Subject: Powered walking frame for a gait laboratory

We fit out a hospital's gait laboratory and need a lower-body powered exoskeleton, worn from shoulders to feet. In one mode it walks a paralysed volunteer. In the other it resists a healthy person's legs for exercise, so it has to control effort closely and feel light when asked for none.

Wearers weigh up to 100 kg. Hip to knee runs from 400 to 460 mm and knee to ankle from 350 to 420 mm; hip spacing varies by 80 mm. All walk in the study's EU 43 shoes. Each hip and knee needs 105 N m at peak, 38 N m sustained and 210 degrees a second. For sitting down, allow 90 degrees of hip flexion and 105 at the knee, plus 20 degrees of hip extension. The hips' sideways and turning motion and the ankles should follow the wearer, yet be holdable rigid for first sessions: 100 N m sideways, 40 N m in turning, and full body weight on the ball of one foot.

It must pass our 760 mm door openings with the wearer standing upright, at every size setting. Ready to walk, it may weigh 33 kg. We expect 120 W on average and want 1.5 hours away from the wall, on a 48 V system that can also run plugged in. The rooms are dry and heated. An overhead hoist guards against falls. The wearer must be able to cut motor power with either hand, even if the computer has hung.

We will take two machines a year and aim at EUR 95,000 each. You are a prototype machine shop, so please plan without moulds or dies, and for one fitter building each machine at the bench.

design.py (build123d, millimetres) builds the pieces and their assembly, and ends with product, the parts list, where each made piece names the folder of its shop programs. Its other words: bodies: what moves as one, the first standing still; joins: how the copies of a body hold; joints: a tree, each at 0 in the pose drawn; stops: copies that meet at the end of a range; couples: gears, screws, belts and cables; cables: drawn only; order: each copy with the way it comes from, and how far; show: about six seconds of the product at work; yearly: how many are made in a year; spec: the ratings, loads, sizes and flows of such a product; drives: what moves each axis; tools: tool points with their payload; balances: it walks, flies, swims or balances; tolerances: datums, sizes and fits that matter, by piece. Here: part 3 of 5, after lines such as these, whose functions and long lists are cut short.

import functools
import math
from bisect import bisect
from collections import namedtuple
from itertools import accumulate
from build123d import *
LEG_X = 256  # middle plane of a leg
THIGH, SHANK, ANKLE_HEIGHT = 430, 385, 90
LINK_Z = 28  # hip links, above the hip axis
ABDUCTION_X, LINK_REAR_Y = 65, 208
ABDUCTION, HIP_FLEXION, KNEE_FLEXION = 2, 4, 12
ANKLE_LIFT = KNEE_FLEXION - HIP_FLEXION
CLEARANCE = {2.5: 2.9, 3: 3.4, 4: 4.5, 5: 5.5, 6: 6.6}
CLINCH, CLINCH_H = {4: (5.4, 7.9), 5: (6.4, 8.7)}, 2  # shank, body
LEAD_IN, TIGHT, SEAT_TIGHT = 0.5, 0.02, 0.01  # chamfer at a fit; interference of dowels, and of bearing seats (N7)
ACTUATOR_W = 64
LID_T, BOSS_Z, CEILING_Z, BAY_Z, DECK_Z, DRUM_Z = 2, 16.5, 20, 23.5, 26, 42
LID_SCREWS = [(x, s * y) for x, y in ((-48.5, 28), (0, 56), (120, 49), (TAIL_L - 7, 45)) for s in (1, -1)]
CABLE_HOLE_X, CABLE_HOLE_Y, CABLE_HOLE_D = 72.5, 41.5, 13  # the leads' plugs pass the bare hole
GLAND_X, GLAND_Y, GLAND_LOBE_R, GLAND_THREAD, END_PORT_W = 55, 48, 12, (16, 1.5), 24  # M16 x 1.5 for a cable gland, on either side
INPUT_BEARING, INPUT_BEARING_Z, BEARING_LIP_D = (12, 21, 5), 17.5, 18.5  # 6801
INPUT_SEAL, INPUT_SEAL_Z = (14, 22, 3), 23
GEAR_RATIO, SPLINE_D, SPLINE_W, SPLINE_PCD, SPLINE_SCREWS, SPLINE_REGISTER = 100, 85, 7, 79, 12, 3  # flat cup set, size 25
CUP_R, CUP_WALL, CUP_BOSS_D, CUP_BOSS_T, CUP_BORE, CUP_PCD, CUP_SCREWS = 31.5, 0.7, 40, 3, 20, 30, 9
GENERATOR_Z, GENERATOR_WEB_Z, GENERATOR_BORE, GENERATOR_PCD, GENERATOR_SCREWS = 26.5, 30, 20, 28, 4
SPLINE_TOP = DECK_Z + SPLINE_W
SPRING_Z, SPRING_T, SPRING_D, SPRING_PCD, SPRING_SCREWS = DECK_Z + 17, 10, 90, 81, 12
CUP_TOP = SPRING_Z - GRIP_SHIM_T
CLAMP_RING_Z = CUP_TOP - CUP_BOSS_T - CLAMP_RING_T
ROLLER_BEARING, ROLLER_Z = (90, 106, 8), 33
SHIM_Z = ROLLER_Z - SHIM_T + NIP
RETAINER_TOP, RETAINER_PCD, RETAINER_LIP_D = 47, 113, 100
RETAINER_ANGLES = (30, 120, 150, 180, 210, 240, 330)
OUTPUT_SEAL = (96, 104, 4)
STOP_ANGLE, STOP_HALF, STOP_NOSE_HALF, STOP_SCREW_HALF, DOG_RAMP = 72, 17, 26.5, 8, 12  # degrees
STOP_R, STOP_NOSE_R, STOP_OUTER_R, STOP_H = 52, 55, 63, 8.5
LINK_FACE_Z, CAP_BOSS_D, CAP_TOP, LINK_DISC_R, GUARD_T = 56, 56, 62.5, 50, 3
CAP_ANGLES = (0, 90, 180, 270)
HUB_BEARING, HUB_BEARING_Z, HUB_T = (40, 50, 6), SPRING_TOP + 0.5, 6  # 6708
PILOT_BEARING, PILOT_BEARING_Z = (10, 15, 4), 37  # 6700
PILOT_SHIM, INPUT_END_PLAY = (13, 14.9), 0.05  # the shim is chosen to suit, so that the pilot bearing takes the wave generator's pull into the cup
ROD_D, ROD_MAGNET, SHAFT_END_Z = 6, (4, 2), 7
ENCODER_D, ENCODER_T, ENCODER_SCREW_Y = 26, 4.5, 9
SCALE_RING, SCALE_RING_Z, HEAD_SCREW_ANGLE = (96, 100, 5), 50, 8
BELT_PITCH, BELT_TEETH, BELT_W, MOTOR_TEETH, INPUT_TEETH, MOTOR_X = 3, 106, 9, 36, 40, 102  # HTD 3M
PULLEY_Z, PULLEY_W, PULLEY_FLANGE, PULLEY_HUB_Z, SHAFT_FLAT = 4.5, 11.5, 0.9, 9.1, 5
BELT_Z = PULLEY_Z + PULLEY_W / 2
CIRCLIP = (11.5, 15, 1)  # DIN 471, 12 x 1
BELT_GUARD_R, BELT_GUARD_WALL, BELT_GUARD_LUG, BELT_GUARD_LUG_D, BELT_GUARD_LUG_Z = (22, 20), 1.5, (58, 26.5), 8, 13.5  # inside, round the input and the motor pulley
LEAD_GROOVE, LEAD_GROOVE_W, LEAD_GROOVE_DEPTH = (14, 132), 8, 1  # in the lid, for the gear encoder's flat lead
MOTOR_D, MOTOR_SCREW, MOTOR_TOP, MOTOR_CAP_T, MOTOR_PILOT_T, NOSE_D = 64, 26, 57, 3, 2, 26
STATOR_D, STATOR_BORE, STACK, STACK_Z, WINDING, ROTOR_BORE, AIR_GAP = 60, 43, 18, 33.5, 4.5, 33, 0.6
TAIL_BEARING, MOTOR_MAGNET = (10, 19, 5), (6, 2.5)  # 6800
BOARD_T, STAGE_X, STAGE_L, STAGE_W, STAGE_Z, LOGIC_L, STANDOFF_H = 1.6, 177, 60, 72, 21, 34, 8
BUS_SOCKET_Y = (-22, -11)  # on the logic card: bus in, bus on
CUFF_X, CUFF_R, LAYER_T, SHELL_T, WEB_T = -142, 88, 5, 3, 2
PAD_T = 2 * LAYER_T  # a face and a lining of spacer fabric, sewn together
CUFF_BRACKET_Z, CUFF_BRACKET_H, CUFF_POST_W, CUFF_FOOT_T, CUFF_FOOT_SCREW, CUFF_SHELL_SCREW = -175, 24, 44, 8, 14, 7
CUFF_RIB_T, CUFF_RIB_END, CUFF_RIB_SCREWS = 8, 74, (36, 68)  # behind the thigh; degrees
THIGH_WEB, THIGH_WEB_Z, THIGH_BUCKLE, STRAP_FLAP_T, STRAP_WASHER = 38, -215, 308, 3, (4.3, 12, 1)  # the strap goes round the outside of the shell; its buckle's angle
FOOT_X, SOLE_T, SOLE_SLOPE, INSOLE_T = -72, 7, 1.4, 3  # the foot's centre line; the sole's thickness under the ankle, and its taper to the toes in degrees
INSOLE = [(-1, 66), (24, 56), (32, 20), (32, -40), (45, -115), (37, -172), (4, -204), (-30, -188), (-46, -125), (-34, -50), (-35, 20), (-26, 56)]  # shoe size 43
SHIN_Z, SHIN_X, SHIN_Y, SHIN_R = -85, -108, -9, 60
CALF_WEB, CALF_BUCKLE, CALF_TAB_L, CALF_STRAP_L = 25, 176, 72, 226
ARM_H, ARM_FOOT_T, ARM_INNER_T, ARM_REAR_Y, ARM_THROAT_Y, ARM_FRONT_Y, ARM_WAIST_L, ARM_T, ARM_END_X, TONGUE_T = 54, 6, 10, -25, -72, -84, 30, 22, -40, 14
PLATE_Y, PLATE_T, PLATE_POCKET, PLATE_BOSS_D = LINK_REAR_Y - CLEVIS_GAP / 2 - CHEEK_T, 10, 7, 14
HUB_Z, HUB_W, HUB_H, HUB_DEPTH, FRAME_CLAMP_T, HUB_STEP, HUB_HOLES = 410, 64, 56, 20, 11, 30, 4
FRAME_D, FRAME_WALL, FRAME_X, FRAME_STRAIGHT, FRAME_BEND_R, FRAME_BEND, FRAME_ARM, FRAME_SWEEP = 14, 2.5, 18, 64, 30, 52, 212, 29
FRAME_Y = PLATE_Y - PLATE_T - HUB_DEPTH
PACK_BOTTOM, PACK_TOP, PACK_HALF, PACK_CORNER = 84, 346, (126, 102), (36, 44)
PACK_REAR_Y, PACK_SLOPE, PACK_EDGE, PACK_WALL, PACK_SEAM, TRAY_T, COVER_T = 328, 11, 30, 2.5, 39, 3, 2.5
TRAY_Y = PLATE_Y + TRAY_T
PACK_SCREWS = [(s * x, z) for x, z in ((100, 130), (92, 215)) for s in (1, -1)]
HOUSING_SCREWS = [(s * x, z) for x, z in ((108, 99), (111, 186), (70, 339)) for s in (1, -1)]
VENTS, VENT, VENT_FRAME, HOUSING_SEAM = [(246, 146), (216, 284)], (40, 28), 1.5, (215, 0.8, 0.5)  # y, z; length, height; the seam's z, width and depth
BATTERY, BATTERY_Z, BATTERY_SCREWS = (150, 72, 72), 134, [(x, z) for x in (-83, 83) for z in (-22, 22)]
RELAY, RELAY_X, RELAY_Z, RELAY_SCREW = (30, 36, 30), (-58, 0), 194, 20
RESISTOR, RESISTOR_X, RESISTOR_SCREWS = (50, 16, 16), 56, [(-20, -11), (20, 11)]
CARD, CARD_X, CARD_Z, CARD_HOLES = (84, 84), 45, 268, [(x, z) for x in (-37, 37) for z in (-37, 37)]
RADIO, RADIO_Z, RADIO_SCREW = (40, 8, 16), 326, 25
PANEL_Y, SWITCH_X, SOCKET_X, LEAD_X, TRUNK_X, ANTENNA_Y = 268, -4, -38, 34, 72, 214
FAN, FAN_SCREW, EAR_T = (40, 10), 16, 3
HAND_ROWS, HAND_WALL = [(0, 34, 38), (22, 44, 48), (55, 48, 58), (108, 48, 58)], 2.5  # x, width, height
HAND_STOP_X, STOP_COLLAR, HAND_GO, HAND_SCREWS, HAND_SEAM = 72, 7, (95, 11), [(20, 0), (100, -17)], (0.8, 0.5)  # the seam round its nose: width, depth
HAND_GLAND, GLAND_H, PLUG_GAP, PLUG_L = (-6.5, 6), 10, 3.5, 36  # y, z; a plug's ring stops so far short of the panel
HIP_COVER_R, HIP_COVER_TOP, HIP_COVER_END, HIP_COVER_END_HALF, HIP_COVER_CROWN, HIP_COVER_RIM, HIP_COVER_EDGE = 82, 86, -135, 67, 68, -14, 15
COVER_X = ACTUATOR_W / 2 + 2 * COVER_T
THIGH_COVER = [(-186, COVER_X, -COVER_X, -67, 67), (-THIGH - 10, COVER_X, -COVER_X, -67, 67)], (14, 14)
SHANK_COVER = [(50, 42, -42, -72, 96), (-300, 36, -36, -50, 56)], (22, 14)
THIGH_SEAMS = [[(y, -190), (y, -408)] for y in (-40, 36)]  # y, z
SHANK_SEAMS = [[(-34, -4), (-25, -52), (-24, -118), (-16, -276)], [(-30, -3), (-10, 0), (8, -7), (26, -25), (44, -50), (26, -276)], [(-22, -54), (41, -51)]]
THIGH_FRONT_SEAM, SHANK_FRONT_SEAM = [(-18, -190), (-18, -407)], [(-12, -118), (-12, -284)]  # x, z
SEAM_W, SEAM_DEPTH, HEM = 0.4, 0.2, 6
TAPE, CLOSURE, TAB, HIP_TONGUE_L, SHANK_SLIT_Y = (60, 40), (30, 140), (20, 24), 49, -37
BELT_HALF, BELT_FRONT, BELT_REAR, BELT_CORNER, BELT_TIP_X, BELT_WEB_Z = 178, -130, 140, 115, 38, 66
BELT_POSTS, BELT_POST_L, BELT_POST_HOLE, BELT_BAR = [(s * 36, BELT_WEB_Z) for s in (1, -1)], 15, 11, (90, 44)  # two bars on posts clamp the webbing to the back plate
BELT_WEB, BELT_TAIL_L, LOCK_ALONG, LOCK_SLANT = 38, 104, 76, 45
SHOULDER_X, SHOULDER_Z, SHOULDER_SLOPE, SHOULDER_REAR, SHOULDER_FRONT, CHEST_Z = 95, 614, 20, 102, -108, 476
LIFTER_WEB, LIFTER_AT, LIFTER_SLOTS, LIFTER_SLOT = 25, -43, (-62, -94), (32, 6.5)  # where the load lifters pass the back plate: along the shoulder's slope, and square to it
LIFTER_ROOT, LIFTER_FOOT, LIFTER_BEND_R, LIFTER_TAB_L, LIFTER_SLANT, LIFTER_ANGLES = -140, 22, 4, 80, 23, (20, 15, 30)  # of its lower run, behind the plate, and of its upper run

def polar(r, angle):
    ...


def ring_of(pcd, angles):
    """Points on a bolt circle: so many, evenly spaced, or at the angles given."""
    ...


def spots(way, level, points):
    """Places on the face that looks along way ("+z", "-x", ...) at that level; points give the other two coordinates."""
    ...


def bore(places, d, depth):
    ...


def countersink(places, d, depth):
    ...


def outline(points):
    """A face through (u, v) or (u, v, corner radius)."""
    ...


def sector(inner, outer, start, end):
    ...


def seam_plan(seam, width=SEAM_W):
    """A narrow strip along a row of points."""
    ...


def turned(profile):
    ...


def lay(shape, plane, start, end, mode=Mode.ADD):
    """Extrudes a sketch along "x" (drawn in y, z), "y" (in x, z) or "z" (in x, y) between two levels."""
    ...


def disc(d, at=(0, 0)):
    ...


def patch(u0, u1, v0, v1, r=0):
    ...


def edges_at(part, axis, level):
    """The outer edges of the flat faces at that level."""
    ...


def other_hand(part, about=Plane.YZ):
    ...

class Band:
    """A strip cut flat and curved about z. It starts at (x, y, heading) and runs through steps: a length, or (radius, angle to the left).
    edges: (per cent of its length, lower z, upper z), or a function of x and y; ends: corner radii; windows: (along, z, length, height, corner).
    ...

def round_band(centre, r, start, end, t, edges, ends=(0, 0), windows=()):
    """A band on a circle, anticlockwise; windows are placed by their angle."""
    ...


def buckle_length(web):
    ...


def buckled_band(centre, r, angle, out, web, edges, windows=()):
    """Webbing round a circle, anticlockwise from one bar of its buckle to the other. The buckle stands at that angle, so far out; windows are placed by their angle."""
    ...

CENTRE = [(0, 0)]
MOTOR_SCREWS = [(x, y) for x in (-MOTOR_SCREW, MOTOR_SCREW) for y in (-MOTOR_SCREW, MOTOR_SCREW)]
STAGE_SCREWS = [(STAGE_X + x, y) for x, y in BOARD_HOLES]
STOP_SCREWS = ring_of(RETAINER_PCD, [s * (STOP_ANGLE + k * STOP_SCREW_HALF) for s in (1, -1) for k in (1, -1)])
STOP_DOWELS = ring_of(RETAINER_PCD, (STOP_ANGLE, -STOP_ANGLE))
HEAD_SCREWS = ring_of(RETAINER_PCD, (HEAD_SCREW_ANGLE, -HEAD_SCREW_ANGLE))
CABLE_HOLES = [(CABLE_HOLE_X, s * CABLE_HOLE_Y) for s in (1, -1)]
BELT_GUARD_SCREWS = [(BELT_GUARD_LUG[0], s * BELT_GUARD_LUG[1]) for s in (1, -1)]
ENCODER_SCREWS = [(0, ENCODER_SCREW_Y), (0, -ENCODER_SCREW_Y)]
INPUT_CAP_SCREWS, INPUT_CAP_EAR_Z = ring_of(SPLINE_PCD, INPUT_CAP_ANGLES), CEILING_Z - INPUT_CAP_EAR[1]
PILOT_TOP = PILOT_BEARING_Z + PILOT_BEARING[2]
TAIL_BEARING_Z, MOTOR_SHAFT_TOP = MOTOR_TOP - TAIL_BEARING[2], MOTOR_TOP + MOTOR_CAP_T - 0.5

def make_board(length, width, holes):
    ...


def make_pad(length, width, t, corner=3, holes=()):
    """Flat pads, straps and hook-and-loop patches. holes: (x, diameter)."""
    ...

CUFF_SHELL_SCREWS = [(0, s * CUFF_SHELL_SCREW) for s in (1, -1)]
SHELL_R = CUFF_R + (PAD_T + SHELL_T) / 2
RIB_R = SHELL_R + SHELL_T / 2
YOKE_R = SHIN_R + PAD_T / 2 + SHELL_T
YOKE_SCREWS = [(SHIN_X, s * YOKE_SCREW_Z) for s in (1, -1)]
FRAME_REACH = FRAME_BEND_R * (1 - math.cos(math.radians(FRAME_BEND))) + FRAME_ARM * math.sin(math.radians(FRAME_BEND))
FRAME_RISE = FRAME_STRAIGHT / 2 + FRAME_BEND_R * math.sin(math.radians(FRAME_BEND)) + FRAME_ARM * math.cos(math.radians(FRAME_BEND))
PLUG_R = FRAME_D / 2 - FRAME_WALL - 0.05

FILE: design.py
TUBE_PLUG = [(0, -10), (PLUG_R, -10, LEAD_IN), (PLUG_R, 0), (5.5, 0), (5.5, 8), (7.5, 11), (7.5, 13, LEAD_IN), (0, 13)]  # a neck and a flared head


def make_tube_plug():
    with BuildPart() as plug:
        turned(TUBE_PLUG)
    return plug.part


# ---- Pack
PACK_TAPER = math.degrees(math.atan2(PACK_HALF[0] - PACK_HALF[1], PACK_TOP - PACK_BOTTOM))
PACK_BACK = Plane((0, PACK_REAR_Y, PACK_BOTTOM), x_dir=(1, 0, 0), z_dir=(0, *polar(1, PACK_SLOPE)))
CARD_POSTS = [(s * CARD_X + x, CARD_Z + z) for s in (1, -1) for x, z in CARD_HOLES]
BATTERY_SPOTS = [(x, BATTERY_Z + z) for x, z in BATTERY_SCREWS]
RELAY_SPOTS = [(x + s * RELAY_SCREW, RELAY_Z) for x in RELAY_X for s in (1, -1)]
SMALL_SPOTS = [(RESISTOR_X + x, RELAY_Z + z) for x, z in RESISTOR_SCREWS] + [(s * RADIO_SCREW, RADIO_Z) for s in (1, -1)]


def pack_front(grow=0.0):
    lean = math.radians(PACK_TAPER)
    low = (PACK_HALF[0] + grow * (1 / math.cos(lean) + math.tan(lean)), PACK_BOTTOM - grow, PACK_CORNER[0] + grow)
    high = (PACK_HALF[1] + grow * (1 / math.cos(lean) - math.tan(lean)), PACK_TOP + grow, PACK_CORNER[1] + grow)
    return [low, high, (-high[0], *high[1:]), (-low[0], *low[1:])]


@functools.cache
def pack_body(grow, start=TRAY_Y):
    with BuildPart() as body:
        lay(outline(pack_front(grow)), "y", start, PACK_REAR_Y + 20)
        split(bisect_by=PACK_BACK.offset(grow), keep=Keep.BOTTOM)
        fillet(body.faces().filter_by(PACK_BACK)[0].edges(), PACK_EDGE + grow)
    return body.part


def pack_side(side, y, z):
    """The plane of the housing's side at y, z."""
    x = PACK_HALF[0] - (z - PACK_BOTTOM) * math.tan(math.radians(PACK_TAPER))
    out = polar(1, PACK_TAPER)
    return Plane((side * x, y, z), x_dir=(0, 1, 0), z_dir=(side * out[0], 0, out[1]))


FAN_PLACE = pack_side(1, *VENTS[0]).offset(-PACK_WALL - 6)
FAN_SCREWS = [(u, v) for u in (-FAN_SCREW, FAN_SCREW) for v in (-FAN_SCREW, FAN_SCREW)]


def make_pack_tray():
    with BuildPart() as tray:
        lay(outline(pack_front()), "y", PLATE_Y, TRAY_Y)
        countersink(spots("-y", PLATE_Y, HOUSING_SCREWS), 3, TRAY_T)
        for points, d in ((PACK_SCREWS, CLINCH[5][0]), (CARD_POSTS, 4.2), (BATTERY_SPOTS + RELAY_SPOTS, CLINCH[4][0]), (SMALL_SPOTS, 3)):
            bore(spots("+y", TRAY_Y, points), d, TRAY_T)
    return tray.part


def housing_seam():
    z, width, depth = HOUSING_SEAM
    with BuildPart() as seam:
        lay(patch(-200, 200, 0, 400), "z", z, z + width)
        add(pack_body(-depth, TRAY_Y - 1), mode=Mode.SUBTRACT)
    return seam.part


def make_pack_housing():
    with BuildPart() as housing:
        add(pack_body(0))
        add(pack_body(-PACK_WALL, TRAY_Y - 1), mode=Mode.SUBTRACT)
        add(housing_seam(), mode=Mode.SUBTRACT)
        for point in HOUSING_SCREWS:
            lay(disc(10, point), "y", TRAY_Y, TRAY_Y + 14)
        bore(spots("-y", TRAY_Y, HOUSING_SCREWS), 4, 8)
        extrude(FAN_PLACE * patch(-FAN[0] / 2, FAN[0] / 2, -FAN[0] / 2, FAN[0] / 2, 3), amount=7)
        bore([FAN_PLACE.location * Pos(p) * Rot(180, 0, 0) for p in FAN_SCREWS], 2.3, 7)
        for side in (1, -1):
            for vent in VENTS:
                wall = pack_side(side, *vent)
                extrude(wall.offset(-1) * patch(0.3 - VENT[0] / 2, VENT[0] / 2 - 0.3, 0.3 - VENT[1] / 2, VENT[1] / 2 - 0.3, 3), amount=1 + VENT_FRAME, dir=wall.z_dir)
                for k in (-1.5, -0.5, 0.5, 1.5):
                    extrude(wall.offset(VENT_FRAME) * patch(2 - VENT[0] / 2, VENT[0] / 2 - 2, 6 * k - 1.7, 6 * k + 1.7, 1.5), amount=-10 - VENT_FRAME, dir=wall.z_dir, mode=Mode.SUBTRACT)
        for x, d in ((SWITCH_X, 16.2), (SOCKET_X, 16.2), (LEAD_X, 16.2), (TRUNK_X, 16.2), (-TRUNK_X, 16.2)):  # control panel
            bore(spots("-z", PACK_BOTTOM, [(x, PANEL_Y)]), d, PACK_WALL)
        bore(spots("+z", PACK_TOP, [(0, ANTENNA_Y)]), 6.4, PACK_WALL)
    return housing.part


def make_flanged_unit(size, screws, d):
    """Battery, relay, resistor and radio: a case with fixing ears, standing on y = 0."""
    with BuildPart() as unit:
        lay(patch(-size[0] / 2, size[0] / 2, -size[2] / 2, size[2] / 2, 3), "y", 0, size[1])
        for x, z in screws:
            lay(patch(min(x, 0) - 5, max(x, 0) + 5, z - 5, z + 5, 3), "y", 0, EAR_T)
        bore(spots("+y", EAR_T, screws), CLEARANCE[d], EAR_T)
    return unit.part


def make_distribution_board():
    return make_board(*CARD, CARD_HOLES)


def make_computer():
    with BuildPart() as computer:
        add(make_board(*CARD, CARD_HOLES))
        lay(patch(-24, 24, -20, 20), "z", BOARD_T, 6)
        with Locations((0, 0, 12)), GridLocations(6, 1, 8, 1):
            Box(1.5, 40, 12)  # heat sink
        for s in (1, -1):
            lay(patch(-28, 28, s * 32, s * 40), "z", BOARD_T, 10)  # sockets
    return computer.part


def make_fan():
    with BuildPart() as fan:
        lay(patch(-FAN[0] / 2, FAN[0] / 2, -FAN[0] / 2, FAN[0] / 2, 3), "z", -FAN[1], 0)
        for k in range(7):
            lay(sector(10, 18.5, k * 360 / 7, k * 360 / 7 + 38), "z", -FAN[1], 0, Mode.SUBTRACT)
        bore(spots("+z", 0, FAN_SCREWS), CLEARANCE[3], FAN[1])
    return fan.part


def make_panel_part(d, collar, height, depth, way=0):
    """Switches, sockets and glands for one round hole: a collar on z = 0 and a threaded body below it."""
    with BuildPart() as part:
        turned([(way / 2, -depth), (d / 2, -depth), (d / 2, 0), (collar / 2, 0), (collar / 2, height, 1), (way / 2, height)])
    return part.part


def make_panel_socket():
    """For a 16 mm hole: goes in from behind, with its flange under z = 0."""
    with BuildPart() as socket:
        turned([(0, -7.5), (8, -7.5), (8, -2.5), (9.5, -2.5), (9.5, 0), (8, 0), (8, 11.5), (6.6, 11.5), (6.6, 1), (0, 1)])
        for x in (-3.8, 3.8):
            lay(disc(2, (x, 0)), "z", -12, 8)
    return socket.part


def make_cable_plug():
    """Its ring screws onto a panel socket."""
    with BuildPart() as plug:
        floor = 11.5 - PACK_WALL - PLUG_GAP
        turned([(0, floor), (8, floor), (8, 0), (9.5, 0), (9.5, 10, 0.5), (8.5, 10), (8.5, 24), (6.5, 28), (6.5, PLUG_L, 0.5), (0, PLUG_L)])
    return plug.part


def make_antenna():
    with BuildPart() as antenna:
        turned([(0, -8), (3, -8), (3, 0), (4.5, 0), (4.5, 14), (2, 20), (1.6, 66, 0.8), (0, 66)])
    return antenna.part


def make_stop_head():
    with BuildPart() as head:
        turned([(0, 0), (14, 0), (14, 16, 2), (0, 16)])
    return head.part


def hand_body(inset):
    rows = [(x + inset * ((k == 0) - (k == len(HAND_ROWS) - 1)), w / 2 - inset, h / 2 - inset) for k, (x, w, h) in enumerate(HAND_ROWS)]
    with BuildPart() as body:
        loft([Plane.YZ.offset(x) * patch(-w, w, -h, h, 12 - inset) for x, w, h in rows], ruled=True)
        fillet(edges_at(body, Axis.X, rows[0][0]) + edges_at(body, Axis.X, rows[-1][0]), 7 - inset)
    return body.part


HAND_FACE, HAND_SPLIT = HAND_ROWS[-1][1] / 2, -4


def hand_seam():
    with BuildPart() as seam:
        lay(patch(-50, 50, -50, 50), "x", HAND_ROWS[1][0] + 4, HAND_ROWS[1][0] + 4 + HAND_SEAM[0])
        add(hand_body(HAND_SEAM[1]), mode=Mode.SUBTRACT)
    return seam.part


def make_hand_half(side):
    """side -1 looks outward and holds the buttons; side 1 lies on the shoulder strap."""
    with BuildPart() as half:
        add(hand_body(0))
        add(hand_body(HAND_WALL), mode=Mode.SUBTRACT)
        for point in HAND_SCREWS:
            lay(disc(9, point), "y", -HAND_FACE, HAND_FACE)
        add(hand_body(0), mode=Mode.INTERSECT)
        add(hand_seam(), mode=Mode.SUBTRACT)
        lay(patch(-10, 200, -50, 50), "y", -HAND_SPLIT, -side * 50, Mode.SUBTRACT)
        if side > 0:
            bore(spots("+y", HAND_FACE, HAND_SCREWS), CLEARANCE[3], HAND_FACE)
            bore(spots("+y", HAND_FACE, HAND_SCREWS), 6.2, HAND_FACE + HAND_SPLIT - 4)
        else:
            bore(spots("+y", -HAND_SPLIT, HAND_SCREWS), 2.3, 11)
            bore(spots("-y", -HAND_FACE, [(HAND_STOP_X, 0)]), 16.2, HAND_WALL)  # 16 mm panel hole
            bore(spots("-y", -HAND_FACE, [HAND_GO]), 6.4, HAND_WALL)
            bore(spots("+x", HAND_ROWS[-1][0], [HAND_GLAND]), 16.2, HAND_WALL)
    return half.part


def make_hand_case():
    return make_hand_half(-1)


def make_hand_back():
    return make_hand_half(1)


# ---- Covers
HIP_COVER_TAPER = math.degrees(math.atan2(HIP_COVER_R - HIP_COVER_END_HALF, -HIP_COVER_END))


def hip_cover_side(inset, past):
    lean = math.radians(HIP_COVER_TAPER)
    side = [(HIP_COVER_END_HALF - inset / math.cos(lean) - past * math.tan(lean), HIP_COVER_END - past), (HIP_COVER_R - inset, 0, 100 - inset), (HIP_COVER_R - inset, HIP_COVER_TOP - inset, HIP_COVER_CROWN - inset)]
    return outline(side + [(-p[0], *p[1:]) for p in side[::-1]])


def hip_cover_body(inset, past=0):
    with BuildPart() as body:
        lay(hip_cover_side(inset, past), "x", HIP_COVER_RIM - past, COVER_X - inset)
        fillet([e for e in edges_at(body, Axis.X, COVER_X - inset) if e.center().Z > HIP_COVER_END + 1], HIP_COVER_EDGE - inset)
    return body.part


def make_hip_cover():
    with BuildPart() as cover:
        add(hip_cover_body(0))
        add(hip_cover_body(COVER_T, 10), mode=Mode.SUBTRACT)
        seam = hip_cover_side(HIP_COVER_EDGE + 1, 5) - hip_cover_side(HIP_COVER_EDGE + 1 + SEAM_W, 10)
        lay(seam, "x", COVER_X - SEAM_DEPTH, COVER_X, Mode.SUBTRACT)
    return cover.part


def make_hip_tongue():
    """The round lower end of the hip cover's outer face."""
    half = HIP_COVER_END_HALF - HIP_COVER_EDGE
    with BuildPart() as tongue:
        lay(outline([(-half, 0), (half, 0), (half - 4, -HIP_TONGUE_L, 42), (4 - half, -HIP_TONGUE_L, 42)]), "z", 0, COVER_T)
    return tongue.part


def cover_spot(shape, way, across, z):
    """A place on a cover's flat face that looks along way, with y running up it."""
    (top, low), k = shape[0], {"+x": 1, "-x": 2, "-y": 3, "+y": 4}[way]
    ends = [Vector(row[k], across, row[0]) if way[1] == "x" else Vector(across, row[k], row[0]) for row in (low, top)]
    up, side = ends[1] - ends[0], Vector(0, 0, 1).cross(Plane(spots(way, 0, CENTRE)[0]).z_dir)
    return [Plane(ends[0] + up * ((z - low[0]) / up.Z), x_dir=side, z_dir=side.cross(up)).location]


def sleeve(shape, inset):
    """A tapering prism with rounded corners, through a cover's two sections."""
    (top, low), radii = shape
    at = lambda row, k: row[k] + (inset if k in (2, 3) else -inset) * math.hypot(1, (top[k] - low[k]) / (top[0] - low[0]))
    with BuildPart() as body:
        lay(outline([(at(row, k), row[0]) for row, k in ((top, 1), (top, 2), (low, 2), (low, 1))]), "y", -200, 200)
        lay(outline([(at(row, k), row[0]) for row, k in ((top, 3), (top, 4), (low, 4), (low, 3))]), "x", -200, 200, Mode.INTERSECT)
        for way, r in zip((-1, 1), radii):
            fillet([e for e in body.edges() if e.geom_type == GeomType.LINE and abs((e % 0).Z) > 0.9 and way * e.center().Y > 0], r - inset)
    return body.part


def stitch_lines(shape, seams, front_seam):
    """The quilting on a cover's outer side, and the seam down its front."""
    with BuildPart() as lines:
        for seam in seams:
            lay(seam_plan(seam), "x", 0, 60)
        lay(seam_plan(front_seam), "y", -120, 0)
        add(sleeve(shape, SEAM_DEPTH), mode=Mode.SUBTRACT)
    return lines.part


@functools.cache
def make_left_thigh_cover():
    top, knee = THIGH_COVER[0][0][0], -THIGH
    with BuildPart() as cover:
        add(sleeve(THIGH_COVER, 0))
        add(sleeve(THIGH_COVER, COVER_T), mode=Mode.SUBTRACT)
        lay(outline([(-80, top), (80, top), (80, knee + 78), (50, knee + 78, 4), (44, knee + 4, 24), (-25, knee - 6, 30), (-48, knee + 19, 6), (-80, knee + 19)]), "x", -50, 50, Mode.INTERSECT)
        lay(outline([(-6, top + 1), (-21, top - 30, 4), (-50, top - 30), (-50, top + 1)]), "y", -80, 80, Mode.SUBTRACT)  # round the cuff bracket
        lay(patch(-0.25, 0.25, -THIGH, 0), "y", 0, 80, Mode.SUBTRACT)  # closes at the back
        add(stitch_lines(THIGH_COVER, THIGH_SEAMS, THIGH_FRONT_SEAM), mode=Mode.SUBTRACT)
    return cover.part


def make_right_thigh_cover():
    return other_hand(make_left_thigh_cover())


@functools.cache
def make_left_shank_cover():
    with BuildPart() as cover:
        add(sleeve(SHANK_COVER, 0))
        add(sleeve(SHANK_COVER, COVER_T), mode=Mode.SUBTRACT)
        lay(outline([(-90, -4), (-44, -4, 6), (-18, 46, 30), (34, 46, 34), (52, -36, 30), (67, -70, 30), (59, -136, 1), (110, -134), (110, -294), (38, -292, 2), (8, -276, 30), (-24, -290, 4), (-90, -288)]), "x", -50, 50, Mode.INTERSECT)
        lay(patch(-120, -30, SHIN_Z - ARM_H / 2 - 2, SHIN_Z + ARM_H / 2 + 2, 8), "x", -50, 50, Mode.SUBTRACT)  # window for the shin arm
        lay(patch(-0.25, 0.25, -SHANK, 0), "y", 0, 120, Mode.SUBTRACT)  # closes at the back
        lay(patch(SHANK_SLIT_Y - 0.25, SHANK_SLIT_Y + 0.25, SHIN_Z, 60), "x", -50, 0, Mode.SUBTRACT)  # and above the window
        add(stitch_lines(SHANK_COVER, SHANK_SEAMS, SHANK_FRONT_SEAM), mode=Mode.SUBTRACT)
    return cover.part


def make_right_shank_cover():
    return other_hand(make_left_shank_cover())


def make_pack_cap():
    with BuildPart() as cap:
        add(PACK_BACK.to_local_coords(pack_body(COVER_T) - pack_body(0, TRAY_Y - 1)))
        split(bisect_by=Plane.XY.offset(-PACK_SEAM), keep=Keep.TOP)
    return cap.part


def pack_wrap():
    """The cover's band round the pack's sides and top, drawn in x and z, with its edges along -y."""
    (x, z, low), (top_x, top_z, high) = pack_front(COVER_T / 2)[:2]
    reach = lambda r, angle: r * math.tan(math.radians(angle / 2))
    a, b = reach(low, 90 + PACK_TAPER), reach(high, 90 - PACK_TAPER)
    side = math.dist((x, z), (top_x, top_z)) - a - b
    half = [(low, 90 + PACK_TAPER), side, (high, 90 - PACK_TAPER)]
    seam = lambda _, z: ((z - PACK_BOTTOM) * math.tan(math.radians(PACK_SLOPE)) + PACK_SEAM / math.cos(math.radians(PACK_SLOPE)) - PACK_REAR_Y, -PLATE_Y)
    band = Band((x - a, z, 0), [*half, 2 * (top_x - b), *half[::-1]], COVER_T, seam)
    for y, height in VENTS:
        s = band.runs[0][0] + (height - z) / math.cos(math.radians(PACK_TAPER)) - a
        band.windows += [(along, -y, VENT[1], VENT[0], 3) for along in (s, band.length - s)]
    band.windows.append((band.length / 2, -ANTENNA_Y, 12, 12, 6))
    return band


def belt_band(out, t, edges, ends=(0, 0), windows=(), short=0):
    """From the left tip round the back to the right tip, so far outside the pad's middle; windows are placed from the middle of the back."""
    corner = (BELT_CORNER + out, 90)
    front, side = BELT_HALF - BELT_CORNER - BELT_TIP_X + short, BELT_REAR - BELT_FRONT - 2 * BELT_CORNER
    band = Band((BELT_HALF - BELT_CORNER - front, BELT_FRONT - out, 0), [front, corner, side, corner, 2 * (BELT_HALF - BELT_CORNER), corner, side, corner, front], t, edges + [(100 - p, a, b) for p, a, b in edges[::-1]], ends)
    band.windows = [(band.length / 2 + x, *rest) for x, *rest in windows]
    return band


def post_holes(d):
    return [(x, z, d, d, d / 2) for x, z in BELT_POSTS]


def webbing(width, *rows):
    """Edges from (per cent of the length, z of the middle)."""
    return [(at, z - width / 2, z + width / 2) for at, z in rows]


def shoulder_band(out, t, edges, ends, start=135, end=142):
    """Over the shoulder from back to front, drawn in y and height; its edges run outward."""
    return Band((SHOULDER_REAR + out, -start, 90), [start - 75, (75 + out, 90), SHOULDER_REAR - SHOULDER_FRONT - 195, (120 + out, 90), end], t, edges, ends)


def load_lifter():
    """From the root of a shoulder pad, round the back plate's bar between its two slots, and up onto the top of the shoulder."""
    r, (upper, lower), (slope, lean, rise) = LIFTER_BEND_R, LIFTER_SLOTS, LIFTER_ANGLES
    start, top_r = (SHOULDER_REAR + ON_PAD + WEB_T, LIFTER_ROOT, 90), 75 + ON_PAD + WEB_T
    leaves = Vector(SHOULDER_REAR - 75, -75) + polar(top_r, 90 - rise)
    reach = lambda: Band(start, steps, WEB_T, None).pose(math.inf)[0]
    low_run, high_run = (lower - LIFTER_ROOT - LIFTER_FOOT - r) / polar(1, slope)[1], (leaves.Y - upper - r + polar(r, rise)[0]) / polar(1, rise)[1]
    steps = [LIFTER_FOOT, (r, slope - 90), low_run, (r, -slope)]
    steps += [PLATE_Y + 1.4 - reach(), (r, 90 - lean), (upper - lower - 2 * r) / polar(1, lean)[0], (r, 90 + lean)]
    steps += [reach() - polar(r, rise)[1] - polar(high_run, rise)[0] - leaves.X, (r, -rise), high_run, (top_r, rise), 15]
    return Band(start, steps, WEB_T, webbing(LIFTER_WEB, (0, -10), (7, -14), (26, LIFTER_AT), (46, LIFTER_AT), (86, 4), (100, 10)))


def back_panel():
    """Mesh slung between the four tips of the frame."""
    out, y, r = FRAME_D / 2 + 1.5 * WEB_T, SHOULDER_REAR + (PAD_T + WEB_T) / 2, 60
    along, across = Vector(polar(1, -FRAME_SWEEP)), Vector(polar(1, -90 - FRAME_SWEEP))
    tip = Vector(FRAME_X, FRAME_Y) + along * (FRAME_REACH - 2) + across * out
    wing, trim = (y - tip.Y) / -along.Y, r * math.tan(math.radians(FRAME_SWEEP / 2))
    edges = [(0, HUB_Z - FRAME_RISE - 4, HUB_Z + FRAME_RISE + 4), (12, HUB_Z - FRAME_RISE + 24, HUB_Z + FRAME_RISE - 24), (40, HUB_Z - 128, HUB_Z + 128)]
    band = Band((tip.X, tip.Y, 180 - FRAME_SWEEP), [wing - trim, (r, FRAME_SWEEP), 2 * (tip.X - wing * along.X - trim), (r, FRAME_SWEEP), wing - trim], WEB_T, edges + [(100 - p, a, b) for p, a, b in edges[::-1]])
    band.windows = [(s, HUB_Z, 56, 250, 26) for s in (48, band.length - 48)]
    return band


ON_PAD = (PAD_T + WEB_T) / 2
CUFF, SHIN = (CUFF_X, 0), (SHIN_X, SHIN_Y)
FLAP_R, LOOP_SPAN, LOOP_FOOT, LOOP_R, LOOP_ANGLE = 13, 58, 18, 5, 60

LOOP_SLANT = (SHIN_Y - ARM_FRONT_Y - SHIN_R - PAD_T / 2 - 2 * (LOOP_R - polar(LOOP_R, LOOP_ANGLE)[0])) / polar(1, LOOP_ANGLE)[1]
LOOP_STEP, LOOP_RAMP = [(LOOP_R, -LOOP_ANGLE), LOOP_SLANT, (LOOP_R, LOOP_ANGLE)], 2 * polar(LOOP_R, LOOP_ANGLE)[1] + polar(LOOP_SLANT, LOOP_ANGLE)[0]
LOOP_L = 2 * (LOOP_FOOT + 2 * LOOP_R * math.radians(LOOP_ANGLE) + LOOP_SLANT) + LOOP_SPAN
BOX_STITCH = [[(-7, -7), (7, 7)], [(-7, 7), (7, -7)], *[[(s * 7, -7.2), (s * 7, 7.2)] for s in (1, -1)], *[[(-7.2, s * 7), (7.2, s * 7)] for s in (1, -1)]]
BAR_WINDOW = (BELT_BAR[0] + 2, BELT_BAR[1] + 2, 5)
THIGH_BUCKLE_R, CALF_BUCKLE_R = CUFF_R + ON_PAD + STRAP_FLAP_T + WEB_T, SHIN_R + ON_PAD + WEB_T
THIGH_WEB_R = RIB_R + WEB_T / 2
CALF_LOOP = buckled_band(SHIN, SHIN_R + ON_PAD, CALF_BUCKLE, CALF_BUCKLE_R, CALF_WEB, webbing(CALF_WEB, (0, 0), (100, 0)))
LIFTER = load_lifter()
LIFTER_LOCK = LIFTER.length - LIFTER_TAB_L
SIDE_STRAP = Band((112, SHOULDER_FRONT - ON_PAD, 0), [10, (62, 90), BELT_REAR - BELT_CORNER - SHOULDER_FRONT + ON_PAD - 62, (BELT_CORNER + ON_PAD, 36)], WEB_T, [(0, 340, 376), (50, 222, 256), (100, 102, 134)])  # 25 wide, on a slant
BANDS = {
    "Belt webbing": belt_band(ON_PAD, WEB_T, webbing(BELT_WEB, (0, BELT_WEB_Z), (11, BELT_WEB_Z)) + webbing(50, (16, BELT_WEB_Z + 8), (30, BELT_WEB_Z + 8), (42, BELT_WEB_Z)), windows=post_holes(CLEARANCE[5]), short=12),
    "Belt tail": belt_band(ON_PAD + WEB_T, WEB_T, webbing(BELT_WEB, (0, 0)), short=12).part(0, BELT_TAIL_L),
    "Shoulder webbing": shoulder_band(ON_PAD, WEB_T, [(0, -8, 17), (30, -2, 23), (62, 22, 49), (100, 72, 100)], (0, 0), 76, 50),
    "Side tab": SIDE_STRAP.part(0, LOCK_ALONG - 0.5),
    "Side strap": SIDE_STRAP.part(LOCK_ALONG + 0.5, SIDE_STRAP.length),
    "Load lifter": LIFTER.part(0, LIFTER_LOCK - 0.5, 24),
    "Lifter tab": LIFTER.part(LIFTER_LOCK + 0.5, LIFTER.length),
    "Back panel": back_panel(),
    "Pack wrap": pack_wrap(),
    "Hip skirt": Band((-4, -64.5 + COVER_T / 2, 0), [COVER_X - 10 - 1.5 * COVER_T + 4, (10, 90), 129 - COVER_T - 20, (10, 90), COVER_X - 10 - 1.5 * COVER_T + 4], COVER_T, [(0, -200, HIP_COVER_END + 4), (100, -200, HIP_COVER_END + 4)]),
    "Hip flap": Band((HIP_COVER_RIM, COVER_T / 2, 180), [COVER_X + HIP_COVER_RIM - FLAP_R - COVER_T / 2, (FLAP_R, -70)], COVER_T, [(0, -64, 64), (45, -62, 62), (100, -52, 52)]),
    "Cuff shell": round_band(CUFF, SHELL_R, -14, 96, SHELL_T, [(0, -238, -156), (20, -238, -140), (48, -238, -98), (72, -238, -112), (100, -238, -176)], (12, 12),
                             [(0, CUFF_BRACKET_Z + z, 4.5, 4.5, 2.25) for _, z in CUFF_SHELL_SCREWS] + [(a, z, 4.5, 4.5, 2.25) for a in CUFF_RIB_SCREWS for z in (CUFF_BRACKET_Z, THIGH_WEB_Z)]),
    "Thigh strap": buckled_band(CUFF, THIGH_WEB_R, THIGH_BUCKLE, THIGH_BUCKLE_R, THIGH_WEB, webbing(THIGH_WEB, (0, THIGH_WEB_Z), (42, THIGH_WEB_Z), (66, -243), (78, -239), (97, THIGH_WEB_Z), (100, THIGH_WEB_Z)),
                                [(a, THIGH_WEB_Z, 4.5, 4.5, 2.25) for a in CUFF_RIB_SCREWS]),
    "Thigh strap tail": round_band(CUFF, THIGH_WEB_R + WEB_T, 170, 212, WEB_T, [(0, -23, 23), (100, -23, 23)]),
    "Strap flap": round_band(CUFF, CUFF_R + (PAD_T + STRAP_FLAP_T) / 2, 288, 330, STRAP_FLAP_T, [(0, -244, -192), (100, -238, -180)]),
    "Shin plate": round_band(SHIN, YOKE_R - SHELL_T / 2, 258, 326, SHELL_T, [(0, -17, 17), (30, -22, 22), (62, -27, 27), (100, -22, 22)], (0, 10), [(270, z, 4.5, 4.5, 2.25) for _, z in YOKE_SCREWS]),
    "Calf tab": CALF_LOOP.part(0, CALF_TAB_L),
    "Calf strap": CALF_LOOP.part(CALF_LOOP.length - CALF_STRAP_L, CALF_LOOP.length),
    "Shin loop": Band((-SHIN_R - ON_PAD, LOOP_SPAN / 2 + LOOP_RAMP + LOOP_FOOT, -90), [LOOP_FOOT, *LOOP_STEP, LOOP_SPAN, *LOOP_STEP[::-1], LOOP_FOOT], WEB_T, [(0, -10, 10), (100, -10, 10)],
                      stitches=[[(foot + s, z) for s, z in row] for foot in (LOOP_FOOT / 2, LOOP_L - LOOP_FOOT / 2) for row in BOX_STITCH]),
    "Frame sleeve": round_band((0, 0), (FRAME_D + WEB_T) / 2 + 0.05, -86, 266, WEB_T, [(0, -22, -2), (100, -22, -2)]),
}
for layer, out in (("pad", LAYER_T / 2), ("lining", -LAYER_T / 2)):
    BANDS[f"Belt {layer}"] = belt_band(out, LAYER_T, [(0, 34, 94), (5, 20, 108), (16, 10, 118), (30, 8, 122)], (24, 24), [(0, BELT_WEB_Z, *BAR_WINDOW)] if out > 0 else post_holes(12))
    BANDS[f"Shoulder {layer}"] = shoulder_band(out, LAYER_T, [(0, -32, 22), (30, -38, 40), (52, -26, 66), (70, 12, 102), (86, 70, 126), (100, 120, 146)], (12, 10))
    BANDS[f"Thigh {layer}"] = round_band(CUFF, CUFF_R + out, -68, 125, LAYER_T, [(0, -246, -186), (14, -246, -166), (30, -246, -114), (72, -240, -110), (100, -244, -170)], (14, 14),
                                         [(0, CUFF_BRACKET_Z, 12, 28, 5), *[(a, z, 12, 12, 6) for a in CUFF_RIB_SCREWS for z in (CUFF_BRACKET_Z, THIGH_WEB_Z)]] * (out > 0))
    BANDS[f"Shin {layer}"] = round_band(SHIN, SHIN_R + out, 178, 344, LAYER_T, [(0, -24, 24), (22, -38, 38), (45, -59, 59), (78, -60, 60), (100, -48, 48)], (12, 14), [(270, 0, 12, 30, 5)] * (out > 0))
for name in ("Belt pad", "Shoulder pad", "Thigh pad", "Shin pad"):
    BANDS[name].hemmed = True


def make_band(name):
    return BANDS[name].make()


def make_other_band(name):
    return other_hand(make_band(name), Plane.XY)


CHEST_STRAP, BELT_KEEPER, STRAP_TAIL, LUMBAR_PAD, LUMBAR_FOAM_T = (78, 20), (20, 58), (70, CALF_WEB), (170, 104), BELT_POST_L


def make_chest_strap():
    return make_pad(*CHEST_STRAP, WEB_T, 1)


def make_belt_keeper():
    return make_pad(*BELT_KEEPER, WEB_T, 1)


def make_lumbar_pad():
    length, height, corner = BAR_WINDOW
    with BuildPart() as pad:
        add(make_pad(*LUMBAR_PAD, LAYER_T, 24))
        lay(patch(-length / 2, length / 2, -height / 2, height / 2, corner), "z", 0, LAYER_T, Mode.SUBTRACT)
    return pad.part


BAR_SCREWS = [(x, 0) for x, _ in BELT_POSTS]


def make_belt_bar():
    with BuildPart() as bar:
        add(make_pad(*BELT_BAR, LAYER_T, 4))
        countersink(spots("+z", LAYER_T, BAR_SCREWS), 5, LAYER_T)
    return bar.part


def make_lumbar_foam():
    return make_pad(*LUMBAR_PAD, LUMBAR_FOAM_T, 24, [(x, BELT_POST_HOLE) for x, _ in BELT_POSTS])


def make_strap_tail():
    """The free end of 25 webbing, past its adjuster."""
    return make_pad(*STRAP_TAIL, WEB_T, 1)


def make_ladder_lock():
    with BuildPart() as lock:
        lay(patch(-18, 18, -16, 16, 4), "z", 0, 5)
        for x in (-10, 0, 10):
            lay(patch(x - 2, x + 2, -13, 13, 1), "z", 0, 5, Mode.SUBTRACT)
    return lock.part


def make_buckle(web):
    """Side-release buckle, shut; the webbing lies on the bar at each end."""
    length, half, t = buckle_length(web), web / 2 + 3, 0.16 * web + 3
    with BuildPart() as buckle:
        lay(patch(-length / 2, length / 2, -half, half, 3), "z", -WEB_T, t - WEB_T)
        for s in (1, -1):
            lay(patch(s * 0.33 * length, s * length, -web / 2 - 0.5, web / 2 + 0.5), "z", 0, t, Mode.SUBTRACT)
            lay(patch(s * 0.24 * length, s * 0.29 * length, -web / 2, web / 2), "z", -WEB_T, t, Mode.SUBTRACT)
            lay(disc(0.5 * web, (0, s * (half + 0.13 * web))), "z", t - WEB_T - 2, t, Mode.SUBTRACT)
    return buckle.part


# ---- Where every copy sits, what it moves with, and the order in which it goes in
PLACES, BODIES, JOINS, JOINTS, STOPS, COUPLES, DRIVES, CABLES, ORDER = {}, {"pelvis": []}, [], [], [], [], [], [], []
HERE = [Location()]
WAYS = {sign + name: Vector([float(sign + "1") * (name == k) for k in "xyz"]) for sign in "+-" for name in "xyz"}


def at_z(z, x=0):
    return [Pos(x, 0, z)]


class Site:
    """A frame on one body, and the list of steps that its copies go into. A right site mirrors the left one's places."""

    def __init__(self, body, frame, steps, right=False):
        self.body, self.frame, self.steps, self.right = body, frame, steps, right

    def on(self, body=None, steps=None, shift=Location()):
        return Site(body or self.body, self.frame * shift, self.steps if steps is None else steps, self.right)

    def flip(self, v):
        return Vector(-v.X if self.right else v.X, v.Y, v.Z)

    def place(self, local=Location(), across="y"):
        """across: the piece's own axis that is turned round on the right side."""
        p = Plane(self.frame * local)
        sign = lambda axis: -1 if self.right and across == axis else 1
        return Plane(self.flip(p.origin), x_dir=self.flip(p.x_dir) * sign("x"), z_dir=self.flip(p.z_dir) * sign("z")).location

    def point(self, *p):
        return list(self.flip((self.frame * Pos(*p)).position))

    def way(self, way):
        return list(Vector(self.point(WAYS.get(way, way))) - Vector(self.point(0, 0, 0)))

    def set(self, piece, places=HERE, across="y", **joins):
        """Places copies; joins are kind=[copies]."""
        first = len(PLACES.setdefault(piece, []))
        PLACES[piece] += [self.place(p, across) for p in places]
        copies = [f"{piece}-{k + 1}" for k in range(first, len(PLACES[piece]))]
        BODIES.setdefault(self.body, []).extend(copies)
        JOINS.extend([copy, other, kind] for kind, others in joins.items() for other in others for copy in copies)
        return copies

    def step(self, copies, way=None, travel=70):
        self.steps.append({"put": copies, **({} if not way else {"in_place": way} if way == "wound" else {"from": self.way(way), "travel": travel})})
        return copies

    def put(self, piece, places=HERE, way=None, travel=70, across="y", **joins):
        return self.step(self.set(piece, places, across, **joins), way, travel)

    def drive(self, piece, places, travel, **joins):
        """Screws, pins and bushes come in along their own axis."""
        return self.put(piece, places, tuple(Plane(places[0]).z_dir), travel, **joins)

    def aside(self):
        return self.on(steps=[])

    def bring(self, group, name, way=None, travel=90):
        self.steps.append({"group": name, "steps": group.steps})
        self.step(["@" + name], way, travel)

    def bearing(self, name, places, inner_body, way, travel, housing, shaft=()):
        inner = self.on(inner_body).set(name + " inner ring", places, press=shaft)
        self.step(self.set(name + " outer ring", places, press=housing) + inner, way, travel)
        return inner

    def hinge(self, name, moves, at, axis, **more):
        turn = [-v if self.right else v for v in self.way(axis)]
        JOINTS.append({"name": name, "type": "hinge", "on": self.body, "moves": moves, "at": self.point(at), "axis": turn, **more})


def cable(d, finish, *runs):
    """runs: (site, point, point, ...) from one end to the other."""
    points = [(site.body, Vector(site.point(p))) for site, *spots_ in runs for p in spots_]
    ahead = [(b[1] - a[1]).normalized() for a, b in zip(points, points[1:])]
    ways = [(a + b).normalized() for a, b in zip(ahead[:1] + ahead, ahead + ahead[-1:])]
    CABLES.append({"d": d, "finish": finish, "through": [[body, list(p), list(way)] for (body, p), way in zip(points, ways)]})


def build_actuator(name, case, output, sense, entry, gland):
    """case and output: the sites of the housing and of what it turns, sharing one list of steps. sense: 1 or -1, of the joint about z. entry: the side, 1 or -1, on which its cable comes in through the gland."""
    shaft_body, rotor_body = name + " input", name + " rotor"
    housing = case.put("Actuator housing")
    case.put("Circular spline", at_z(DECK_Z), "+z", 20)
    case.drive("Spline screw", spots("-z", CEILING_Z, ring_of(SPLINE_PCD, SPLINE_SCREWS)), 35)
    for piece, side in ((gland, entry), ("Port plug", -entry)):
        case.drive(piece, spots("+z", DECK_Z, [(GLAND_X, side * GLAND_Y)]), 30)
    case.put("Outer shim", at_z(SHIM_Z), "+z", 15)

    gear = output.aside()
    hub = gear.put("Gear hub")
    rod = gear.put("Encoder rod", way="+z", travel=55, glue=hub)
    gear.put("Rod magnet", at_z(SHAFT_END_Z), "-z", 5, glue=rod)
    gear.put("Torsion spring", at_z(SPRING_Z), "-z", 50)
    gear.put("Friction shim", at_z(CUP_TOP), "-z", 45)
    cup = gear.put("Flexspline", way="-z", travel=40)
    gear.put("Clamp ring", at_z(CLAMP_RING_Z), "-z", 40)
    gear.drive("Flexspline screw", spots("-z", CLAMP_RING_Z, ring_of(CUP_PCD, CUP_SCREWS)), 55)
    carrier = output.aside()
    carrier.put("Output ring")
    carrier.put("Inner shim", at_z(SHIM_Z), "+z", 15)
    carrier.step(carrier.set("Roller bearing inner ring", at_z(ROLLER_Z)) + case.set("Roller bearing outer ring", at_z(ROLLER_Z)), "+z", 15)
    gear.bring(carrier, name + " output bearing", "-z", 40)
    lid = output.aside()
    cap = lid.put("Output cap")
    lid.put("Hub bearing", at_z(HUB_BEARING_Z), "-z", 20, press=cap)
    gear.bring(lid, name + " output cap", "+z", 20)
    gear.drive("Cap screw", spots("+z", LINK_FACE_Z, ring_of(SPRING_PCD, CAP_ANGLES)), 28)
    case.bring(gear, name + " output", "+z", 40)  # greased; the two seals keep it in

    front = case.aside()
    retainer = front.put("Bearing retainer")
    front.put("Output seal", at_z(RETAINER_TOP - OUTPUT_SEAL[2]), "+z", 8, press=retainer)
    front.put("Stop dowel", spots("+z", DRUM_Z, STOP_DOWELS), "+z", 10, press=retainer)
    case.bring(front, name + " retainer", "+z", 25)
    case.drive("Retainer screw", spots("+z", RETAINER_TOP, ring_of(RETAINER_PCD, RETAINER_ANGLES)), 30)
    buffers = []
    for side in (1, -1):
        stop = case.on(steps=[], shift=Pos(0, 0, RETAINER_TOP) * Rot(0, 0, side * STOP_ANGLE))
        block = stop.put("Stop block")
        buffers += stop.put("Stop buffer", [Pos(0, 0, STOP_H / 2) * Rot(90 - 90 * side, 0, 0)], "+z", 12, glue=block)
        case.bring(stop, f"{name} stop {len(buffers)}", "+z", 15)
    case.drive("Stop screw", spots("+z", RETAINER_TOP + STOP_H - 3.5, STOP_SCREWS), 30)
    output.put("Output encoder ring", at_z(SCALE_RING_Z), "+z", 15, glue=cap)
    case.put("Output encoder head", at_z(RETAINER_TOP), "+z", 15)
    case.drive("Head screw", spots("+z", RETAINER_TOP + 4, HEAD_SCREWS), 20)

    inlet = case.aside()
    input_cap = inlet.put("Input cap")
    input_ring = inlet.bearing("Input bearing", at_z(INPUT_BEARING_Z), shaft_body, "+z", 15, input_cap)
    inlet.put("Input seal", at_z(INPUT_SEAL_Z), "+z", 10, press=input_cap)
    wave = inlet.on(shaft_body)
    shaft = wave.put("Input shaft", way="+z", travel=25, press=input_ring)
    generator = wave.put("Wave generator", way="+z", travel=20)
    wave.drive("Generator screw", spots("+z", SPLINE_TOP, ring_of(GENERATOR_PCD, GENERATOR_SCREWS)), 20)
    output.on(steps=inlet.steps).bearing("Pilot bearing", at_z(PILOT_BEARING_Z), shaft_body, "+z", 10, (), shaft)
    output.put("Pilot shim", at_z(PILOT_TOP + INPUT_END_PLAY), "-z", 45)
    case.bring(inlet, name + " wave generator", "-z", 45)  # turned slowly as it goes into the cup
    case.drive("Input cap screw", spots("-z", INPUT_CAP_EAR_Z, INPUT_CAP_SCREWS), 28)

    motor = case.on(steps=[], shift=Pos(MOTOR_X, 0, 0))
    can = motor.put("Motor housing")
    motor_ring = motor.bearing("Input bearing", at_z(INPUT_BEARING_Z), rotor_body, "+z", 45, can)
    stator = motor.put("Motor stator", at_z(STACK_Z), "+z", 35, glue=can)
    spindle = motor.on(rotor_body, [])
    axle = spindle.put("Motor shaft", press=motor_ring)
    rotor = spindle.put("Motor rotor", at_z(STACK_Z), "+z", 30, glue=axle)
    spindle.put("Motor magnet", at_z(MOTOR_SHAFT_TOP - MOTOR_MAGNET[1]), "+z", 5, glue=axle)
    motor.bring(spindle, name + " rotor", "+z", 55)
    end = motor.aside()
    end.bearing("Tail bearing", at_z(TAIL_BEARING_Z), rotor_body, "-z", 10, end.put("Motor cap"), axle)
    motor.bring(end, name + " motor cap", "+z", 15)
    top = MOTOR_TOP + MOTOR_CAP_T
    motor.drive("Motor cap screw", spots("+z", top, MOTOR_SCREWS), 15)
    motor.put("Motor encoder", at_z(top), "+z", 10)
    motor.drive("Motor encoder screw", spots("+z", top + 1.5, [(2 * x, 2 * y) for x, y in ENCODER_SCREWS]), 12)
    case.bring(motor, name + " motor", "+z", 60)
    motor = case.on(shift=Pos(MOTOR_X, 0, 0))
    motor.drive("Motor washer", spots("-z", CEILING_Z, MOTOR_SCREWS), 20)
    motor.drive("Motor screw", spots("-z", CEILING_Z - 0.8, MOTOR_SCREWS), 36)

    pulleys = []
    for site, piece, carried_by in ((motor.on(rotor_body), "Motor pulley", axle), (case.on(shaft_body), "Input pulley", shaft)):
        pulleys += site.put(piece, way="-z", travel=20)
        site.put("Circlip", [Pos(0, 0, PULLEY_HUB_Z - CIRCLIP[2])], "-z", 10, snap=carried_by)
    belt = case.put("Timing belt", at_z(BELT_Z), "wound")
    case.put("Belt guard", way="-z", travel=22)
    case.drive("Guard screw", spots("-z", BELT_GUARD_LUG_Z, BELT_GUARD_SCREWS), 28)
    case.put("Thermal pad", at_z(STAGE_Z, STAGE_X), "-z", 25, glue=housing)
    case.put("Power stage", spots("-z", STAGE_Z, [(STAGE_X, 0)]), "-z", 25)
    case.drive("Board standoff", spots("-z", STAGE_Z - BOARD_T, STAGE_SCREWS), 28)
    logic_z = STAGE_Z - BOARD_T - STANDOFF_H
    case.put("Logic card", spots("-z", logic_z, [(STAGE_X, 0)]), "-z", 15)
    case.drive("Board screw", spots("-z", logic_z - BOARD_T, STAGE_SCREWS), 16)
    case.drive("Grommet", spots("+z", DECK_Z, CABLE_HOLES), 12)
    back = case.aside()
    belt_lid = back.put("Belt lid")
    back.put("Gear encoder", at_z(LID_T), "+z", 10)
    back.drive("Gear encoder screw", spots("-z", 0, ENCODER_SCREWS), 10)
    case.bring(back, name + " lid", "-z", 15)
    case.drive("Lid screw", spots("-z", 0, LID_SCREWS), 14)

    case.hinge(shaft_body, shaft_body, (0, 0, 0), "+z")
    case.hinge(rotor_body, rotor_body, (MOTOR_X, 0, 0), "+z")
    COUPLES.append({"follows": shaft_body, "drive": name, "ratio": sense * GEAR_RATIO, "between": generator + cup, "unit": True})
    COUPLES.append({"follows": rotor_body, "drive": shaft_body, "between": pulleys, "belt": belt[0]})
    DRIVES.append({"joint": name, "by": stator + rotor, "rated": 38, "peak": 105, "speed": 210, "brake": False})  # 0.5 and 1.4 N m x 111 x 0.68; 4000 rpm

    down = lambda s, dx, z: [*[(CABLE_HOLE_X + dx, s * CABLE_HOLE_Y, level) for level in (31, 23)], (CABLE_HOLE_X + 9, s * (CABLE_HOLE_Y - 2), z), (98, s * 34, z), (114, s * 29, z)]
    mouth, edge, far = STAGE_X - STAGE_L / 2, STAGE_X - LOGIC_L / 2, STAGE_X + LOGIC_L / 2  # of the power plugs, and of the logic card's two rows of sockets
    notch = (STACK_Z + STACK + MOTOR_TOP) / 2
    cable(5, "black rubber", (case, (92, 28, notch), (88, 37, notch - 1.5), (76, 41.5, 44), *down(1, -1.5, 12), (130, 20.5, 11.5), (140, 17.5, 15.5), (mouth, 17.5, 16.5)))  # phases, 3 x 1 mm2
    cable(2, "grey plastic", (case, (97, 28, notch), (95, 41, notch - 4), (81, 43, 40), *down(1, 2.5, 8), (138, 26, 8), (edge, 21, 8)))  # Hall sensors and thermistor
    cable(2, "grey plastic", (case, (93, -10, top + 3), (91, -30, top + 3), (85, -41, 51), *down(-1, 2, 10), (138, -25, 9), (edge, -21, 8)))  # motor encoder
    cable(2, "grey plastic", (case, (60.5, -10, 51), (65, -22, 50), (66, -37, 44), *down(-1, -1.5, 8), (134, -16, 8), (150, -10, 8), (edge, -9, 8)))  # output encoder
    bed = LID_T - LEAD_GROOVE_DEPTH / 2
    cable(1, "grey plastic", (case, (ENCODER_D / 2, 0, 2.6), *[(x, 0, bed) for x in (LEAD_GROOVE[0] + 6, MOTOR_X / 2, MOTOR_X, LEAD_GROOVE[1] - 6)], (138, 1, 3.2), (150, 5, 7), (edge, 6, 8)))  # gear encoder: flat, bonded in the lid's groove
    cable(2, "grey plastic", (case, (STAGE_X, 30.5, 17), (STAGE_X + 7, 26, 14), (far + 1, 22, 14), (far + 0.8, 19, 9)))  # gate signals, currents and RUN, between the two boards
    entering = lambda *points: [(x, entry * y, z) for x, y, z in points]
    cable(4, "black rubber", (case, *entering((GLAND_X, GLAND_Y, 18), (59, 47.5, 8), (70, 46.5, 4.5), (98, 44, 4.5), (114, 36, 4.5), (127, 20, 4.5), (130, 6, 9), (136, 0, 15)), (mouth, 0, 16.5)))  # the 48 V cores, from the gland
    cable(3, "grey plastic", (case, *entering((GLAND_X - 1, GLAND_Y - 2, 18), (58, 44, 7.5), (68, 42, 4), (98, 40, 4), (116, 39, 8), (134, 31, 4), (edge, 18, 4)), (far - 6, 1, 4), (far + 5, -5, 4.5), (far + 10, -13, 6), (far + 7, -19.5, 7.5), (far, BUS_SOCKET_Y[0], 8)))  # the data cores
    return buffers, belt_lid


HIP_MOUNT = Plane((ACTUATOR_W / 2, 0, 0), x_dir=(0, 0, -1), z_dir=(-1, 0, 0)).location
KNEE_MOUNT = Plane((-ACTUATOR_W / 2, 0, 0), x_dir=(0, 0, 1), z_dir=(1, 0, 0)).location
LINK_FRAME = Pos(ABDUCTION_X, 0, LINK_Z) * Rot(0, -ABDUCTION, 0) * Pos(-ABDUCTION_X, 0, -LINK_Z)
HIP_FRAME = LINK_FRAME * Pos(LEG_X, 0, 0)
THIGH_FRAME = HIP_FRAME * Rot(-HIP_FLEXION, 0, 0)
SHANK_FRAME = THIGH_FRAME * Pos(0, 0, -THIGH) * Rot(KNEE_FLEXION, 0, 0)
FOOT_FRAME = SHANK_FRAME * Pos(0, 0, -SHANK) * Rot(-ANKLE_LIFT, 0, 0)
SOCKET_PINS_Z, PLUG_END_Z = PACK_BOTTOM + PACK_WALL + 12, PACK_BOTTOM - PLUG_GAP - PLUG_L
PELVIS = Pos(0, 0, -(FOOT_FRAME * Pos(FOOT_X + min(INSOLE)[0], 0, -ANKLE_HEIGHT)).position.Z)


def travel_from(travel, now):
    return [travel[0] - now, travel[1] - now]


def passive(site, name, moves, at, axis, travel, now, between, **more):
    site.hinge(name, moves, at, axis, range=travel_from(travel, now), holds_by="load", **more)  # the wearer moves and holds it, unless its lock screw is driven in
    STOPS.extend({"joint": name, "at": end, "between": between} for end in travel_from(travel, now))


def buckle_spot(centre, angle, out):
    """Buckles open, and take up their webbing at one bar."""
    return Pos(centre) * Rot(0, 0, angle) * spots("+x", out - WEB_T / 2, CENTRE)[0]
